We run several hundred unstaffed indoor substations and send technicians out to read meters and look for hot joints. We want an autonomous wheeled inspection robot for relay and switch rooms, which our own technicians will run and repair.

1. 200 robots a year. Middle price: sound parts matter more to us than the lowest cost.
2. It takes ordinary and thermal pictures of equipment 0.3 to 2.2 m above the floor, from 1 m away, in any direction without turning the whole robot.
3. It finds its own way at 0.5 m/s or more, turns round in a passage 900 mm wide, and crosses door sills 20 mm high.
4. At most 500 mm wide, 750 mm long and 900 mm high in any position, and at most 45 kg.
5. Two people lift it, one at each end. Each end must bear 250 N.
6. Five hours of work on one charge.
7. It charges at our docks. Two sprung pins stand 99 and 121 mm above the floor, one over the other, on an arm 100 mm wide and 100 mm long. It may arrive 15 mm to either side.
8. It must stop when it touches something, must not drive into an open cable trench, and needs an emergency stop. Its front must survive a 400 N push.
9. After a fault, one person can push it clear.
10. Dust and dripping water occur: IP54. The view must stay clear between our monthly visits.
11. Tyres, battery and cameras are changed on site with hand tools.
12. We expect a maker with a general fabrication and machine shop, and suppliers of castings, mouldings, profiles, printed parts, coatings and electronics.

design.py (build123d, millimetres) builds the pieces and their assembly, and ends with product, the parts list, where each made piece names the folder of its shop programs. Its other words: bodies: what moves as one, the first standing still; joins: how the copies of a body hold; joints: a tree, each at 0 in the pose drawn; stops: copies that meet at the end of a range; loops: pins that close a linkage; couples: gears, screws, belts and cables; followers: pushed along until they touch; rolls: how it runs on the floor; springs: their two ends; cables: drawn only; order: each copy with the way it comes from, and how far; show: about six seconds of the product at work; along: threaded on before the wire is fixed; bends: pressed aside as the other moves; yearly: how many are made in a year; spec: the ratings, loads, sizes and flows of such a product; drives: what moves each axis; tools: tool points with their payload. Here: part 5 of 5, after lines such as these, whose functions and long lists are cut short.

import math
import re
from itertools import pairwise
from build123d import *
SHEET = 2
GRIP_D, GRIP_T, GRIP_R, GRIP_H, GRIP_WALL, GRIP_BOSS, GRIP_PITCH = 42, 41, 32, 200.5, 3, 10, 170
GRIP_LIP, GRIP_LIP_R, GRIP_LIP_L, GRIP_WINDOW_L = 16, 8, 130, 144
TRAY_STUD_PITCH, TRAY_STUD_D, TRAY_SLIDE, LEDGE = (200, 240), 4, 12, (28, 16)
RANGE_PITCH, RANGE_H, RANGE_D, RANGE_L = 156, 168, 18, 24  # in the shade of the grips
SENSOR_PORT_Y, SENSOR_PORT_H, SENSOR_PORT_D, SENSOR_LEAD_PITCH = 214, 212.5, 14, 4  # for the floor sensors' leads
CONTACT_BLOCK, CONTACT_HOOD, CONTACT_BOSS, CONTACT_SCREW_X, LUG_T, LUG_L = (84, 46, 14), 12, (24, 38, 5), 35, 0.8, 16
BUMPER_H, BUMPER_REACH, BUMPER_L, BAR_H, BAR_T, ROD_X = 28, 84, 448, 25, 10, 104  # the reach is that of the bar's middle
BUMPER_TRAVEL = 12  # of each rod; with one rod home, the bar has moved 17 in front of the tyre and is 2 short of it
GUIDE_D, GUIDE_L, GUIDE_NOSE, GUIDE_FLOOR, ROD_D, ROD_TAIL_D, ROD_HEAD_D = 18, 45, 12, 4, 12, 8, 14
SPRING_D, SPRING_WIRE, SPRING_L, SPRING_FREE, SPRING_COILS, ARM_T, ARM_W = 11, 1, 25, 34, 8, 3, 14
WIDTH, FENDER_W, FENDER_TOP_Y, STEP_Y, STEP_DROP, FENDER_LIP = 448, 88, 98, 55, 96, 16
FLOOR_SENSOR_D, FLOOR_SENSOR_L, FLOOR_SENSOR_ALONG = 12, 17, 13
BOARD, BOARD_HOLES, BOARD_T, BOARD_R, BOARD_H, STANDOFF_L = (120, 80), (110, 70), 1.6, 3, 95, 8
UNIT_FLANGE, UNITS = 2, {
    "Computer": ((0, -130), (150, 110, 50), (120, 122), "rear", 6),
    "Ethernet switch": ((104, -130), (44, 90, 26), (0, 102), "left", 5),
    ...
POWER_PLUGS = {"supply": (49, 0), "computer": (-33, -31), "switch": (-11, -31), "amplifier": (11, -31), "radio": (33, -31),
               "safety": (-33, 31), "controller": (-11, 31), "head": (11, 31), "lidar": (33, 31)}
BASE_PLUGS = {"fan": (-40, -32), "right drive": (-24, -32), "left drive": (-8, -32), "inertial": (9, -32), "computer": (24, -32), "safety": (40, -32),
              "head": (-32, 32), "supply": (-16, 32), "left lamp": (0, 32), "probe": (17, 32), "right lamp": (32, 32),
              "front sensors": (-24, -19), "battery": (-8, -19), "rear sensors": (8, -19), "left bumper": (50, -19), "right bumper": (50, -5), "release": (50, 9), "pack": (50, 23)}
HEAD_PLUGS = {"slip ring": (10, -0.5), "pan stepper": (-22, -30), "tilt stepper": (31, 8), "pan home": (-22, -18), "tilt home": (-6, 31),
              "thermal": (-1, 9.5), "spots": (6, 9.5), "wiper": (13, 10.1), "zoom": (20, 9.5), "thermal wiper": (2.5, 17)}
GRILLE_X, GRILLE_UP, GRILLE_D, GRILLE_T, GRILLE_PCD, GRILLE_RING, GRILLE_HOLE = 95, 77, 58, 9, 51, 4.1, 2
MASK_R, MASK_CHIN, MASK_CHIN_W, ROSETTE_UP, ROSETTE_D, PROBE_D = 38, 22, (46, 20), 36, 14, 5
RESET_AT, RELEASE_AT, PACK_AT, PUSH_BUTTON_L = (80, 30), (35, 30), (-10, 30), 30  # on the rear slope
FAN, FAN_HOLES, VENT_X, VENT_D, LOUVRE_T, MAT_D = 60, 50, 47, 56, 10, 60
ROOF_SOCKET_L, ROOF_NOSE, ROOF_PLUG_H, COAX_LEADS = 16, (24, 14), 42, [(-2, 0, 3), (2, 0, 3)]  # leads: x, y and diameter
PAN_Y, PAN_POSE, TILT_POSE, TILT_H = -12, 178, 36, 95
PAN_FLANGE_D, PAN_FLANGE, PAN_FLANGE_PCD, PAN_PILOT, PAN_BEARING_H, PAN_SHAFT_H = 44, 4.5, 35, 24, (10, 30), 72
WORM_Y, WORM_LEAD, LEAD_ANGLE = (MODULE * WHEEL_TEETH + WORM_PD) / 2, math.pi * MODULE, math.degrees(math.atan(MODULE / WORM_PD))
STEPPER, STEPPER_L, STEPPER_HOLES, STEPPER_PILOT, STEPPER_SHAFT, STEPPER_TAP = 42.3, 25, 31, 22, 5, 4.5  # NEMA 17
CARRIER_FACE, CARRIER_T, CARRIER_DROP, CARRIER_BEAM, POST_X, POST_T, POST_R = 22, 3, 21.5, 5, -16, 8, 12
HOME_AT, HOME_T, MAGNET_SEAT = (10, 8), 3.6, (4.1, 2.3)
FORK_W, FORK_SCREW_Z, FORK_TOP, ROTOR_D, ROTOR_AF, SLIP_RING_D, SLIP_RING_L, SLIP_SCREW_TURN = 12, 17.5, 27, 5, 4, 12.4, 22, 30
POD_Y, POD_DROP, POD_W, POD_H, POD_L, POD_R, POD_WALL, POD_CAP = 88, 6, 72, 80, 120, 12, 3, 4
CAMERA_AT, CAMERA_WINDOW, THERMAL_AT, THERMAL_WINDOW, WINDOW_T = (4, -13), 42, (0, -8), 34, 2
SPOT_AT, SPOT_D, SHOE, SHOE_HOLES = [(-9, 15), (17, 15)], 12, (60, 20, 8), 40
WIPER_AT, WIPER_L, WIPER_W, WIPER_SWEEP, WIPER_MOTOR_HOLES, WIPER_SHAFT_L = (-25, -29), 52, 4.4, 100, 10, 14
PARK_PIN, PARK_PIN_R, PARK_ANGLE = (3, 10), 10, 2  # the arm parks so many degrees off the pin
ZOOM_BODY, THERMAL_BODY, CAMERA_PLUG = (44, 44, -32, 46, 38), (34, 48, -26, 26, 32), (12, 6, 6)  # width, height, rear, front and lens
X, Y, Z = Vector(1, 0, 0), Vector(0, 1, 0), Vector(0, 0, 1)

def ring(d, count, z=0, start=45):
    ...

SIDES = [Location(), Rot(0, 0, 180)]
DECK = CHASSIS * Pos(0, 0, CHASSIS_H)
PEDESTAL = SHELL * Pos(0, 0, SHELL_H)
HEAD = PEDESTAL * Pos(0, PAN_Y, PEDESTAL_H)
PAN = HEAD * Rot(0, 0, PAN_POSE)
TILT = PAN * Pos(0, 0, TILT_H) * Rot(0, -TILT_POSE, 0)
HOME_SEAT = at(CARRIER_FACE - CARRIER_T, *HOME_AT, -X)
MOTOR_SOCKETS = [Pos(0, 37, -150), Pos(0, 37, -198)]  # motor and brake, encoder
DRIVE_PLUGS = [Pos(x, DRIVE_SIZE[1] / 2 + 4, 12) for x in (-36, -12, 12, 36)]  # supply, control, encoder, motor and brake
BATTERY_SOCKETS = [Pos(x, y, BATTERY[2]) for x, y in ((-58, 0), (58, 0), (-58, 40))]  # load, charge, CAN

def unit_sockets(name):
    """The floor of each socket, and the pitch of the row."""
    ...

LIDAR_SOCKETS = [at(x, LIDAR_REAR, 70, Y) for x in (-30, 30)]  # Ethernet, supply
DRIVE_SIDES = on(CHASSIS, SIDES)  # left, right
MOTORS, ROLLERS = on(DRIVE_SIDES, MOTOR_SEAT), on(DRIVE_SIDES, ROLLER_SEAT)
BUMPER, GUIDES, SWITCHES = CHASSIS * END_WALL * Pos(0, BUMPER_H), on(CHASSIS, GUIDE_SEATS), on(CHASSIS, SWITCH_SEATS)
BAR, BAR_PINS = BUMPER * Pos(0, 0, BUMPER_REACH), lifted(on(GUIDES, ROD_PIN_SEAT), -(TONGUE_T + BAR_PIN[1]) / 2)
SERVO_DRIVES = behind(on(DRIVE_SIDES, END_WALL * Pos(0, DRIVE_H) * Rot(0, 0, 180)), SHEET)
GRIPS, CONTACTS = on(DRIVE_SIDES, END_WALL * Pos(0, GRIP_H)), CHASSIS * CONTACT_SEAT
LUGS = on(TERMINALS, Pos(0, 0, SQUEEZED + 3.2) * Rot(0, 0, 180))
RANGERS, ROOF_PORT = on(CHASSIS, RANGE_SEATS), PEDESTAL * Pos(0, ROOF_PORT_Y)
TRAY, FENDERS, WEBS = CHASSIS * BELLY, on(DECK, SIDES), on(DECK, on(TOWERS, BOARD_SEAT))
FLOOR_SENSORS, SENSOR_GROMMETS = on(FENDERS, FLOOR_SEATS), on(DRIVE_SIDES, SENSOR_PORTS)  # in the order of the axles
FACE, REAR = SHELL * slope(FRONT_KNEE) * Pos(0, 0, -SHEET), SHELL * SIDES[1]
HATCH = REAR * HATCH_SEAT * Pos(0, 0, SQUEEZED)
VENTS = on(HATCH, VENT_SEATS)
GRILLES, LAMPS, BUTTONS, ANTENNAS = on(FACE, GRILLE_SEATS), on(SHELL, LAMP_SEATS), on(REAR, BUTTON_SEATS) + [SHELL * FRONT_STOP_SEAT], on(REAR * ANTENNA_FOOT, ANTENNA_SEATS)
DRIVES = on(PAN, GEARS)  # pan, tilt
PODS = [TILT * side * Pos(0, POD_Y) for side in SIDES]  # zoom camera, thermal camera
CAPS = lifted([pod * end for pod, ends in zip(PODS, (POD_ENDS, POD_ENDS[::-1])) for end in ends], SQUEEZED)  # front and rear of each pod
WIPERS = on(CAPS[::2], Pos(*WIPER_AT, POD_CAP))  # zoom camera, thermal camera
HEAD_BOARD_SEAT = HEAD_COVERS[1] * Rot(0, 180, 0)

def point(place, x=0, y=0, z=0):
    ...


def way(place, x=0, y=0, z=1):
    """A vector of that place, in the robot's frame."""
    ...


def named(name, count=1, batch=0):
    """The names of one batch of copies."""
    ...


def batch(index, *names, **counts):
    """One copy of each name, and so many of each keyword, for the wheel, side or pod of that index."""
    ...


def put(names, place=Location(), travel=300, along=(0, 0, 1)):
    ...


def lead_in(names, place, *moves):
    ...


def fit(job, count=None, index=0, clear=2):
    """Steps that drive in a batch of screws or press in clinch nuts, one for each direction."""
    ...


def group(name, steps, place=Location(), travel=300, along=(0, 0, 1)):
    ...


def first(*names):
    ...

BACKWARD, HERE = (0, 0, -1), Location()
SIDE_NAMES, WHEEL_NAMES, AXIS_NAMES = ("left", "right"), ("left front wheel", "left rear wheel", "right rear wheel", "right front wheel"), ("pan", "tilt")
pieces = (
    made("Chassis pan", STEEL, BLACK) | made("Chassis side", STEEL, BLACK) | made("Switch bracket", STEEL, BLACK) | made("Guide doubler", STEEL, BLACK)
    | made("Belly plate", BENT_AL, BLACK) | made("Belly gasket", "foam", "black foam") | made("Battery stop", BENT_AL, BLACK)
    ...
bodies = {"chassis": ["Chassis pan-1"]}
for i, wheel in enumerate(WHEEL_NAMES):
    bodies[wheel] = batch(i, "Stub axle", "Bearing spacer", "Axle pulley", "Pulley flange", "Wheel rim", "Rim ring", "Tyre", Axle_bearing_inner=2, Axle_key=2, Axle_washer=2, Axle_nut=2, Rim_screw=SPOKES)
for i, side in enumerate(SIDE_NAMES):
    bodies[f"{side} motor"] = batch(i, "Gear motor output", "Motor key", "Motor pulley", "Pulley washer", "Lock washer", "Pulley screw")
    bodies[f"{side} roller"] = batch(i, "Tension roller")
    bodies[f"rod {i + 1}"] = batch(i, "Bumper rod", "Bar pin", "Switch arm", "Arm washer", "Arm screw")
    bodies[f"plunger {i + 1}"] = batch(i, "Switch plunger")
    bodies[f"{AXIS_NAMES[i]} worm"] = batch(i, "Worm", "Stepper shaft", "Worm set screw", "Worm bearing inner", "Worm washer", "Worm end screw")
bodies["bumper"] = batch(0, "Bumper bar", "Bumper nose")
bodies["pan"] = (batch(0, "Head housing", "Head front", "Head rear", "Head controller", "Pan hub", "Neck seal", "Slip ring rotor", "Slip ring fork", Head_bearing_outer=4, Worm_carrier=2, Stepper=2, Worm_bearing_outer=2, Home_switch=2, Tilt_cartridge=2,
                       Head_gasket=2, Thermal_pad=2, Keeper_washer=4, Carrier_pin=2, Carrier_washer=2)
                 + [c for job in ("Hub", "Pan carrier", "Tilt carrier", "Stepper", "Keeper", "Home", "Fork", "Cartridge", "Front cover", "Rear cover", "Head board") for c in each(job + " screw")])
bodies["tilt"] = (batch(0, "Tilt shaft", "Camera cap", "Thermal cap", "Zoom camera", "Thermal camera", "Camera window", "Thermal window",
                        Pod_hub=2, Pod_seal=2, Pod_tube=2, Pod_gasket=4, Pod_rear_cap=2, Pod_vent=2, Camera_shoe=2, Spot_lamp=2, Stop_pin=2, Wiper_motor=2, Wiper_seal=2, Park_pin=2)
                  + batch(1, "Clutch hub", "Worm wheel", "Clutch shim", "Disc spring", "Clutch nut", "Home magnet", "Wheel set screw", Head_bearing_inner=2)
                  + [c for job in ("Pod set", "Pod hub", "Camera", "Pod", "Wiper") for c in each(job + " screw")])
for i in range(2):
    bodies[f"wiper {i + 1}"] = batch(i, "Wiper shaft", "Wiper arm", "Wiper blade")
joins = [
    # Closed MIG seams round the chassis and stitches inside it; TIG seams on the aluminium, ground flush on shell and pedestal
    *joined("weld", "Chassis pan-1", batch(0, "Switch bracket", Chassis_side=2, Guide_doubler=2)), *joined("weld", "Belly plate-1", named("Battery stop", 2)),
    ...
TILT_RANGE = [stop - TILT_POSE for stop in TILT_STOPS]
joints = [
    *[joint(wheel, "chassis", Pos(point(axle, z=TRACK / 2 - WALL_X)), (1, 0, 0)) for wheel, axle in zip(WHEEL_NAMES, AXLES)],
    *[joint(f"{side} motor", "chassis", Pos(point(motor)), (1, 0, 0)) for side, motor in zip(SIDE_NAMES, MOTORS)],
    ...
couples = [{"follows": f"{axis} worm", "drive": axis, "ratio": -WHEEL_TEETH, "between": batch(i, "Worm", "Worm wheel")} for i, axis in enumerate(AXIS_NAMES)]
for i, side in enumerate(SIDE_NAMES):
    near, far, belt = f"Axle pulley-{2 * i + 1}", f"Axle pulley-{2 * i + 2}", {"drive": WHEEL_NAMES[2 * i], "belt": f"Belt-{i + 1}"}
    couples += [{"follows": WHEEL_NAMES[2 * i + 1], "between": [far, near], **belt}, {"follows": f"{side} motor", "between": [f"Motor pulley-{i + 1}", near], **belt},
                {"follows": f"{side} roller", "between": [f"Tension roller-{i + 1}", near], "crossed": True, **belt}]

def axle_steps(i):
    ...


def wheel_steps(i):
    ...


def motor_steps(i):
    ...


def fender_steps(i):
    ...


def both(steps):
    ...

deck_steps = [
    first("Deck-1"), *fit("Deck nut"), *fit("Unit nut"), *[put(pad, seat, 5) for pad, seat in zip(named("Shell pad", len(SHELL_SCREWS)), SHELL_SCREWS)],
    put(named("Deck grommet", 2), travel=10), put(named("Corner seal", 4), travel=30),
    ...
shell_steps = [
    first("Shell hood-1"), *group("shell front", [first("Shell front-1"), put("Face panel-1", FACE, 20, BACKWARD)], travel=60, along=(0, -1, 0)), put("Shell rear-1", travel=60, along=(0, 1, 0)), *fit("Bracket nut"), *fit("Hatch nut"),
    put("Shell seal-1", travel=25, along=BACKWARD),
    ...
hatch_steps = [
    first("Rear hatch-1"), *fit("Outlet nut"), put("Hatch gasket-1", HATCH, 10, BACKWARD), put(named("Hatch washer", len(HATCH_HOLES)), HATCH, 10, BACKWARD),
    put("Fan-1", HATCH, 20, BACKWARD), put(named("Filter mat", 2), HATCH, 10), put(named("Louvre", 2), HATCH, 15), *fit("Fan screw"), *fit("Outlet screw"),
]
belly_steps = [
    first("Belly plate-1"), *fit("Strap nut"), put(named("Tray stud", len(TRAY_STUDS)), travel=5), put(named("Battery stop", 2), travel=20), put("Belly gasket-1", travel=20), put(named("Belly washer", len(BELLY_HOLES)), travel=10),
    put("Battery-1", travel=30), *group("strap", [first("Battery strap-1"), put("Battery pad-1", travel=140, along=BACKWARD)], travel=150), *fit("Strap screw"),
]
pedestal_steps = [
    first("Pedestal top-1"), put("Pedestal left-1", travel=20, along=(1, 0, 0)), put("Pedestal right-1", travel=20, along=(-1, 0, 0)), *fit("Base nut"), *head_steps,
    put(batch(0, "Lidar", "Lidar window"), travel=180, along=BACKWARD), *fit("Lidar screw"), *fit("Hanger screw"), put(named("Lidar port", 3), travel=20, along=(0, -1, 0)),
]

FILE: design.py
order = [
    first("Chassis pan-1"), *fit("Pan nut"), *fit("Belly nut"), put(named("Guide doubler", 2), BUMPER, 20, BACKWARD), put("Switch bracket-1", travel=250),
    *both(lambda i: group(f"side {i + 1}", [first(f"Chassis side-{i + 1}"), *fit("Tab nut", 2, i), *fit("Housing nut", 8, i)], DRIVE_SIDES[i], 30, (1, 0, 0))),
    *[step for k, seat in enumerate(RANGERS) for step in (put(f"Range sensor-{k + 1}", seat, 30), put(f"Range sensor nut-{k + 1}", seat, 30, BACKWARD))],
    put(named("Bumper guide", 2), BUMPER, 20), put(named("Guide nut", 2), BUMPER, 45, BACKWARD), put(named("Bumper spring", 2), BUMPER, 50),
    *group("bumper", [first("Bumper bar-1"), put("Bumper nose-1", BUMPER, 20), put(named("Bumper rod", 2), BUMPER, 30, BACKWARD), put(named("Bar pin", 2), travel=25, along=BACKWARD)], BUMPER, 70),
    *[lead_in(named(name, 2), HERE, (0, 6, 0), (0, 0, 60), (0, 40, 0), (0, 0, 190)) for name in ("Switch arm", "Arm washer")], *fit("Arm screw", clear=35),
    lead_in(named("Switch nut", 2), HERE, (0, -4, 0), (0, 0, 60), (0, 40, 0), (0, 0, 190)), *both(lambda i: [put(batch(i, "Bumper switch", "Switch plunger"), SWITCHES[i], 30, BACKWARD)]),
    put("Contact block-1", CONTACTS, 20), *fit("Block screw", clear=35), put(named("Charging contact", 2), CONTACTS, 20), *fit("Contact screw"),
    *[put(names, CONTACTS, 45, BACKWARD) for names in (named("Contact sleeve", 2), named("Terminal washer", 2), named("Terminal nut", 2), named("Ring terminal", 2), named("Terminal nut", 2, 1))],
    *both(lambda i: [put(f"Lifting grip-{i + 1}", GRIPS[i], 20)]), *fit("Grip screw", clear=35), *[step for i in range(4) for step in axle_steps(i)],
    *both(lambda i: [put(f"Servo drive-{i + 1}", GRIPS[i], 40, BACKWARD)]), *fit("Drive screw"), *both(motor_steps),
    *[step for i in range(4) for step in wheel_steps(i)],
    *group("deck", deck_steps, travel=130), *fit("Deck screw"), *both(fender_steps), *fit("Fender screw"),
    *group("shell", shell_steps, travel=200), *fit("Shell screw"),
    put("Roof plug-1", travel=20), *group("pedestal", pedestal_steps, travel=60), *fit("Foot screw"),
    *group("hatch", hatch_steps, HATCH, 30), *fit("Hatch screw"), {"group": "belly", "steps": belly_steps}, lead_in("@belly", HERE, (0, 0, -0.45), (0, -TRAY_SLIDE, 0), (0, 0, -160)), *fit("Belly screw"),
]


def spot(place, x=0, y=0, z=0):
    return (place * Pos(x, y, z)).position


def sockets(name):
    return [spot(DECK * Pos(*UNITS[name][0], SHEET) * place) for place in unit_sockets(name)[0]]


def plugs(seat, table):
    return {name: spot(seat, *middle, BOARD_T) for name, middle in table.items()}


def cable(d, colour, start, turns, end, frame=HERE, body="chassis", far_body=None):
    """turns lists the corners by the coordinates that change, in the frame; a bare letter takes the end's. Corners are rounded at 3.5 d."""
    first_corner, last = (spot(frame.inverse(), *p) for p in (start, end))
    corners = [first_corner]
    for turn in turns.split():
        new = {axis: float(value or getattr(last, axis.upper())) for axis, value in re.findall(r"([xyz])([-.\d]*)", turn)}
        corners.append(Vector(*[new.get(axis, old) for axis, old in zip("xyz", corners[-1])]))
    corners.append(last)
    headings = [(b - a).normalized() for a, b in pairwise(corners)]
    path = [(corners[0], headings[0])]
    for corner, (before, after) in zip(corners[1:], pairwise(headings)):
        reach = 3.5 * d * math.tan(math.radians(before.get_angle(after)) / 2)
        path += [(corner - before * reach, before), (corner + after * reach, after)]
    path.append((last, headings[-1]))
    through = [[far_body if far_body and k > 2 else body, point(frame, *p), way(frame, *heading)] for k, (p, heading) in enumerate(path)]
    return {"d": d, "finish": f"{colour} rubber", "through": through}


power, base, head = plugs(WEBS[0], POWER_PLUGS), plugs(WEBS[1], BASE_PLUGS), plugs(HEAD_BOARD_SEAT, HEAD_PLUGS)
computer, ethernet, amplifier, inertial, radio, contactor, safety, fuses, converter = map(sockets, UNITS)
servos = [[spot(drive * plug, 0, 4, 7) for plug in DRIVE_PLUGS] for drive in SERVO_DRIVES]
motors = [[spot(motor * place, -10, 8, 8) for place in MOTOR_SOCKETS] for motor in MOTORS]
main_switch = [spot(BUTTONS[1], x, 0, -40) for x in (-5.5, 5.5)]
rangers = [[spot(seat, x, 0, -RANGE_L) for x in (-4, 4)] for seat in RANGERS]
floor_sensors = [[spot(seat, 0, side * SENSOR_LEAD_PITCH / 2, -FLOOR_SENSOR_L) for side in (-1, 1)] for seat in FLOOR_SENSORS]
UPPER_LEAD, LOWER_LEAD = ("y{1}z{2}".format(*point(SENSOR_GROMMETS[0], side * SENSOR_LEAD_PITCH / 2)) for side in (-1, 1))  # the holes of the front grommets
ROOF_LEADS = {"cameras": (0, 6), "thermal": (6, 6), "lidar": (-7, 0), "lidar supply": (7, 0), "head": (-2.5, -7), "head supply": (2.5, -7), "head motors": (-6, 7)}
above, below = ({name: spot(ROOF_PORT, *p, z) for name, p in ROOF_LEADS.items()} for z in (ROOF_PLUG_H, -ROOF_SOCKET_L))
lidar = [spot(PEDESTAL * place, z=10) for place in LIDAR_SOCKETS]
slip_ring = {name: spot(HEAD * place) for name, place in zip(("cameras", "head motors", "head", "head supply", "thermal"), ring(7, 5, PAN_SHAFT_H - SLIP_RING_L, 90))}
spots = [CAPS[0] * Pos(*p, POD_CAP - 10) for p in SPOT_AT]

# Rails
#   Battery, 25.6 V (29.2 V on charge), 50 A: own fuse and protection > main switch > fuse block, all in 6 mm2. Charge: rear contacts > the battery's charge port, 5 A.
#   Drive rails, 25.6 V, 2 x 20 A peak: a 20 A fuse each > a pole of the contactor > servo drive, in 2.5 mm2.
#   Regulated 24 V, 5.1 A at most: 7.5 A fuse > converter > power board, in 1 mm2 > a fuse each for computer, Ethernet switch, radio, amplifier, safety relay, lidar, base controller and head.
#   Head's motor rail, 24 V, 1.3 A at most: 2 A fuse > safety relay > roof plug > slip ring > both stepper drivers, 1.4 A rms a phase, and a step-down to 5 V for the wipers, which run in turn and are limited to 0.32 A.
#   Head's logic, 24 V, 0.4 A through the slip ring > 12 V, 0.7 A for cameras and spots > 3.3 V for controller and home switches.
#   5 V, 0.2 A: the base controller's step-down > its 3.3 V regulator, inertial sensor and air probe.
# Stopping
#   Either of the two stop buttons, which lie in series, drops the safety relay, which cuts the contactor's coil and the head's motor rail: all six drives lose power and the brakes close, until the reset button is pressed.
#   The bumper switches lie in series, on the base controller's copper, with both servo drives' forward enable inputs: a bump brakes forward travel within 20 ms, and reverse stays free.
#   Lidar or range sensors slow the robot from 0.6 to 0.15 m/s within 0.5 m of anything; from that speed it stops in 8 mm. It reverses at 0.15 m/s only.
#   Once a switch has opened, the bumper has 11 mm of stroke left between its rods and 15 before a tyre, and then the 8 of its rubber nose.
#   A floor sensor watches each wheel's track, 295 mm beyond the tyre's contact, at a range of 350. A longer range or no echo stops the robot, in 98 mm from full speed.
#   While the release button is held, 24 V opens both brakes, and the robot can be pushed. The button is fed through a diode each from the regulated 24 V and from a pack at the release socket.
# Drivers and inputs
#   Each gear motor, its brake and its encoder: its servo drive. Its control lead from the base controller carries CAN, logic supply, forward enable and brake release.
#   Lamps and fan: low-side switches of the base controller, which also reads the inertial sensor, the air probe, the bumper and the safety relay,
#   and on CAN the range and floor sensors and the battery's state of charge, charge port voltage and current.
#   Steppers, wipers and spots: drivers on the head controller, which reads both home switches, the stepper drivers' stall and heat alarms, and the wipers' encoders and current.
#   The worms hold the head, so a standing stepper gets 30% of its current. At each start each wiper runs back onto its park pin and counts from there; stalled for 0.3 s, it is switched off.
#   Lidar: Ethernet to the computer. Cameras: Ethernet through the slip ring to two ports of the switch. Speakers and microphone: amplifier.
# Sockets of one series and pin count on a board have one pin-out, so a lead in the wrong one does no harm.
# Each cable is drawn as one sheath, out and return together, by its shortest way. The ties, and the loops of 250 that let hatch, shell, pedestal and belly plate be unplugged, are not drawn
cables = [
    # Battery and drive rails
    cable(8, "red", spot(TRAY * BATTERY_SOCKETS[0], z=14), "z270 y108 x0 z y165 x", main_switch[0]),
    cable(8, "red", main_switch[1], "y z399 x", fuses[0]),
    cable(7, "red", fuses[1], "z354 y x", contactor[4]),
    cable(7, "red", fuses[2], "z363 x y", contactor[3]),

    cable(7, "red", contactor[1], "z372 x-15 y48 z273 x y", servos[0][0]),
    cable(7, "red", contactor[2], "z420 x15 y126 z255 x y", servos[1][0]),
    # Motors with their brakes, and encoders
    *[cable(6, "orange", servos[i][3], "z xy-185", motors[i][0], SIDES[i]) for i in range(2)],
    *[cable(5, "green", servos[i][2], "z267 xy-200z", motors[i][1], SIDES[i]) for i in range(2)],
    # Charging
    cable(3.5, "red", spot(LUGS[1], LUG_L, 0, 2.5), "x29 y198 z249 y40 xy", spot(TRAY * BATTERY_SOCKETS[1], -6, 0, 14)),
    cable(3.5, "black", spot(LUGS[0], LUG_L, 0, 2.5), "x29 y84 x z216 y", spot(TRAY * BATTERY_SOCKETS[1], 6, 0, 14)),
    # Regulated and fused supplies
    cable(5, "red", fuses[3], "z339 x69 y x", converter[1]),
    cable(5, "red", converter[0], "z330 x81 z y", power["supply"]),
    cable(4, "black", power["computer"], "x93 y0 x z", computer[5]),
    cable(3, "black", power["switch"], "x135 z318 y z", ethernet[4]),
    cable(3, "black", power["amplifier"], "x81 z321 y60 x-141 z y", amplifier[4]),
    cable(3, "black", power["radio"], "x93 z321 x y", radio[1]),
    cable(3, "black", power["safety"], "x81 y z366 x", safety[2]),
    cable(4, "black", power["controller"], "x78 z381 y-6 x-78 y z", base["supply"]),
    cable(4, "black", below["lidar supply"], "z438 x78 y141 z y", power["lidar"]),
    cable(3, "black", below["head supply"], "z444 y60 x78 y z", power["head"]),
    # Stop circuit, bumper and brake release
    cable(4, "yellow", spot(BUTTONS[0], z=-40), "y201 x-156 y x", safety[5] + Y * 3),
    cable(4, "yellow", spot(BUTTONS[5], z=-40), "y-204 x-161.5 y z391 x", safety[5] - Y * 3),  # both in one plug, which puts them in series
    cable(3, "yellow", spot(BUTTONS[2], 0, -11, 6 - PUSH_BUTTON_L), "z372 x-144 y x", safety[0]),
    cable(3, "yellow", safety[3], "z363 x75 y x", contactor[0]),
    cable(3, "yellow", safety[4], "z390 y z", base["safety"]),
    cable(3, "red", safety[1], "z444 y x", below["head motors"]),
    cable(3, "yellow", spot(SWITCHES[1], z=-SHEET - 22), "y-99 x-9 z273 y57 z318 x-75 y z", base["left bumper"]),
    cable(3, "yellow", spot(SWITCHES[0], z=-SHEET - 22), "y-81 z273 y66 x-6 z306 x-75 z y", base["right bumper"]),
    cable(3, "yellow", spot(BUTTONS[3], 0, -11, 6 - PUSH_BUTTON_L), "z y-6 x-75 y", base["release"]),
    cable(3, "yellow", spot(BUTTONS[4], 0, -11, 6 - PUSH_BUTTON_L), "z x-28 y-6 x-75 y", base["pack"]),
    # CAN, with the drives' control lines and the sensors' supply
    cable(4, "purple", base["left drive"], "x-87 z306 x y120 z264 y", servos[0][1]),
    cable(4, "purple", base["right drive"], "x-87 z291 y165 x y132 z249 y", servos[1][1]),
    cable(4, "purple", base["computer"], "x-93 z x", computer[0]),
    cable(3, "purple", below["head"], "z435 x-75 y z", base["head"]),
    cable(3, "purple", base["battery"], "x-84 y117 z309 x-18 z210 y x", spot(TRAY * BATTERY_SOCKETS[2], z=14)),
    cable(3, "purple", base["front sensors"], "x y123 z321 y102 x6 z267 y-186 z x", rangers[0][1]),
    cable(3, "purple", base["rear sensors"], "x-87 z306 y96 x-12 y117 z255 x y186 z", rangers[2][1]),
    # At each end of the robot: from one range sensor out to the floor sensor over its wheel, across to the other, and in to the second range sensor
    *[cable(3, "purple", floor_sensors[k][1], f"{LOWER_LEAD} x y-204z", ranger, SIDES[k in (1, 2)]) for k, ranger in enumerate((rangers[1][1], rangers[2][0], rangers[3][1], rangers[0][0]))],
    *[cable(3, "purple", floor_sensors[k][0], f"{UPPER_LEAD} x120 x95y-232 x-95 x-120{UPPER_LEAD} x", floor_sensors[3 - k][0], SIDES[k // 2]) for k in (0, 2)],
    # Ethernet and aerials
    cable(3.5, "blue", below["cameras"], "z348 y x138 z", ethernet[3]),
    cable(3.5, "blue", below["thermal"], "z435 y x144 z", ethernet[0]),
    cable(4.5, "blue", below["lidar"], "z429 x45 z x", computer[3]),
    cable(4.5, "blue", ethernet[1], "x155.5 y-57 z345 x z", computer[4]),
    cable(4.5, "blue", ethernet[2], "x147 y225 x z330 y", radio[0]),
    cable(3, "black", spot(ANTENNAS[0], z=-14), "z376 x142z348 y228 xy", radio[3]),
    cable(3, "black", spot(ANTENNAS[1], z=-14), "z376 x138z348 y238 xy", radio[2]),
    # In the pedestal, down to the roof plug
    cable(4, "black", lidar[1], "y xz527", above["lidar supply"]),
    cable(4.5, "blue", lidar[0], "y xz527", above["lidar"]),
    cable(3, "black", slip_ring["head supply"], "z614 xy62 yz560", above["head supply"]),
    cable(3, "purple", slip_ring["head"], "z614 xy62 yz560", above["head"]),
    cable(3, "red", slip_ring["head motors"], "z623 xy65 yz548", above["head motors"]),
    cable(3.5, "blue", slip_ring["cameras"], "z625 y65 yz548", above["cameras"]),
    cable(3.5, "blue", slip_ring["thermal"], "z623 xy65 yz548", above["thermal"]),
    # Lamps, fan, sensors and sound
    cable(3, "grey", base["left lamp"], "x-81 z x-3 y-6 x", spot(LAMPS[0], 0, 11, -12)),
    cable(3, "grey", base["right lamp"], "x z", spot(LAMPS[1], 0, -11, -12)),
    cable(2.5, "grey", base["fan"], "x-78 z315 y x", spot(VENTS[0], 0, -FAN / 2, -10)),
    cable(3, "grey", base["inertial"], "x-81 z318 x-48 z y", inertial[0]),
    cable(3, "grey", base["probe"], "x-81 z465 y-159 x-18 z y", spot(FACE, -6, GRILLE_UP, -12)),
    cable(3, "grey", computer[1], "y-63 z339 y x-138 z", amplifier[3]),
    cable(2.5, "grey", amplifier[2], "x-156 z y", spot(GRILLES[0], -13, 0, -18)),
    cable(2.5, "grey", amplifier[1], "x-138 y x12 z", spot(GRILLES[1], -13, 0, -18)),
    cable(2, "grey", amplifier[0], "x-135 z336 x z", spot(FACE, 0, ROSETTE_UP, -4)),
    # Head
    cable(3, "black", spot(PAN, -ROTOR_D / 2, 0, PAN_SHAFT_H + 8), "x-9 x-20yz", head["slip ring"], PAN, "pan"),
    cable(2.5, "orange", head["pan stepper"], "x", spot(PAN, CARRIER_FACE + 11, WORM_Y - STEPPER / 2, 42.5), PAN, "pan"),
    cable(2.5, "orange", head["tilt stepper"], "x", spot(DRIVES[1], CARRIER_FACE + 11, 14.5, STEPPER / 2), PAN, "pan"),
    cable(1.2, "grey", head["pan home"], "x-10 x0z x", spot(DRIVES[0] * HOME_SEAT, -7, 0, HOME_T / 2), PAN, "pan"),
    cable(1.2, "grey", head["tilt home"], "x-18 x-9z108 x12 xyz102", spot(DRIVES[1] * HOME_SEAT, -7, 0, HOME_T / 2), PAN, "pan"),
    # Through the notch of the tilt shaft, where they twist freely, and along the cameras' sides to their plugs
    cable(2.5, "blue", head["thermal"], "x-22.2z0 x2 y-68.5 x-50 y", spot(TILT, THERMAL_BODY[2] - CAMERA_PLUG[2], -POD_Y), TILT, "pan", "tilt"),
    cable(2.5, "blue", head["zoom"], "x-22.2z0 x-2.5 y68 x-52 y", spot(PODS[0], ZOOM_BODY[2] - CAMERA_PLUG[2], CAMERA_AT[0]), TILT, "pan", "tilt"),
    cable(1.8, "grey", head["wiper"], "x-22.2z0 x0.5 y68 z x18y", spot(WIPERS[0], z=-POD_CAP - 32), TILT, "pan", "tilt"),
    cable(1.8, "grey", head["thermal wiper"], "x-22.2z0 x4.5 y-68 z20 y z", spot(WIPERS[1], z=-POD_CAP - 32), TILT, "pan", "tilt"),
    cable(1.2, "red", head["spots"], "x-22.2z0 x3 y68 z x40 y", spot(spots[0]), TILT, "pan", "tilt"),
    cable(1.2, "black", head["spots"] + Z * 1.3, "x-21z1.3 x4.3 y69.2 z17 x30 yz", spot(spots[1]), TILT, "pan", "tilt"),
    cable(1.2, "red", spot(spots[0], 3.9, 0, 2), "", spot(spots[1], -3.9, 0, 2), TILT, "tilt"),
]
product = {
    "name": "Indoor substation inspection robot",
    "yearly": 200,
    "pieces": pieces,
    "bodies": bodies,
    "joins": joins,
    "joints": joints,
    "couples": couples,
    "loops": [{"type": "slot", "between": ["bumper", "rod 2"], "at": point(BAR, ROD_X), "axis": [0, 0, 1], "along": [1, 0, 0]}],
    "followers": [{"joint": f"plunger {i + 1}", "between": batch(i, "Switch plunger", "Switch arm"), "toward": -1} for i in range(2)],
    "stops": [*[{"joint": f"rod {i + 1}", "at": end, "between": batch(i, name, "Bumper guide")} for i in range(2) for end, name in ((0, "Switch arm"), (BUMPER_TRAVEL, "Bumper rod"))],
              *[{"joint": "tilt", "at": end, "between": batch(0, "Stop pin", "Tilt cartridge")} for end in TILT_RANGE],
              *[{"joint": f"wiper {i + 1}", "at": -PARK_ANGLE, "between": batch(i, "Wiper arm", "Park pin")} for i in range(2)]],
    "springs": [{"copy": f"Bumper spring-{i + 1}", "from": ["chassis", point(guide, z=GUIDE_FLOOR)], "to": [f"rod {i + 1}", point(guide, z=GUIDE_FLOOR + SPRING_L)]} for i, guide in enumerate(GUIDES)],
    "bends": [["Wiper blade-1", "Camera window-1"], ["Wiper blade-1", "Camera cap-1"], ["Wiper blade-2", "Thermal window-1"], ["Wiper blade-2", "Thermal cap-1"]],
    "rolls": {"along": [0, -1, 0], "wheels": [[wheel, f"Tyre-{i + 1}"] for i, wheel in enumerate(WHEEL_NAMES)]},
    "drives": [
        # Wheels: 0.64 N m x 40 x 0.82; the drives limit them to 50 rpm, 0.61 m/s. Head: at 1.4 A, 0.12 N m running and 0.15 starting x 50 x 0.34 through the self-locking worms
        *[{"joint": WHEEL_NAMES[2 * i], "by": batch(i, "Gear motor", "Gear motor output"), "rated": 21, "peak": 42, "speed": 300, "brake": True} for i in range(2)],
        *[{"joint": axis, "by": batch(i, "Stepper", "Stepper shaft"), "rated": 2, "peak": 2.5, "speed": (60, 40)[i]} for i, axis in enumerate(AXIS_NAMES)],
        *[{"joint": f"wiper {i + 1}", "by": batch(i, "Wiper motor", "Wiper shaft"), "rated": 0.08, "peak": 0.25, "speed": 200} for i in range(2)],
    ],
    "tools": [{"on": "Camera cap-1", "at": point(CAPS[0], *CAMERA_AT, POD_CAP), "payload_kg": 1.5}],
    "cables": cables,
    "order": order,
    "show": [
        {"move": {"pan": 92, "tilt": -TILT_POSE}, "seconds": 1.2},
        {"move": {"roll": 600}, "seconds": 1.6},
        {"light": True, "move": {"pan": 0, "tilt": 30}, "seconds": 1.2},
        {"move": {"wiper 1": WIPER_SWEEP, "wiper 2": WIPER_SWEEP}, "seconds": 0.5},
        {"move": {"wiper 1": 0, "wiper 2": 0}, "seconds": 0.5},
        {"move": {"pan": 182, "tilt": -55}, "seconds": 2},
    ],
    "spec": {"size": [WIDTH, 650, 804], "grams": 36000, "volts": 25.6, "watts": 80, "run_hours": 5, "ip": 54,
             "loads": [{"on": "Lifting grip-1", "newtons": 250, "way": [0, 0, 1], "at": point(GRIPS[0], 0, -GRIP_T / 2, GRIP_D - GRIP_LIP / 2)},
                       {"on": "Bumper bar-1", "newtons": 400, "way": [0, 1, 0], "at": point(BAR, z=BAR_T / 2)}]},
}
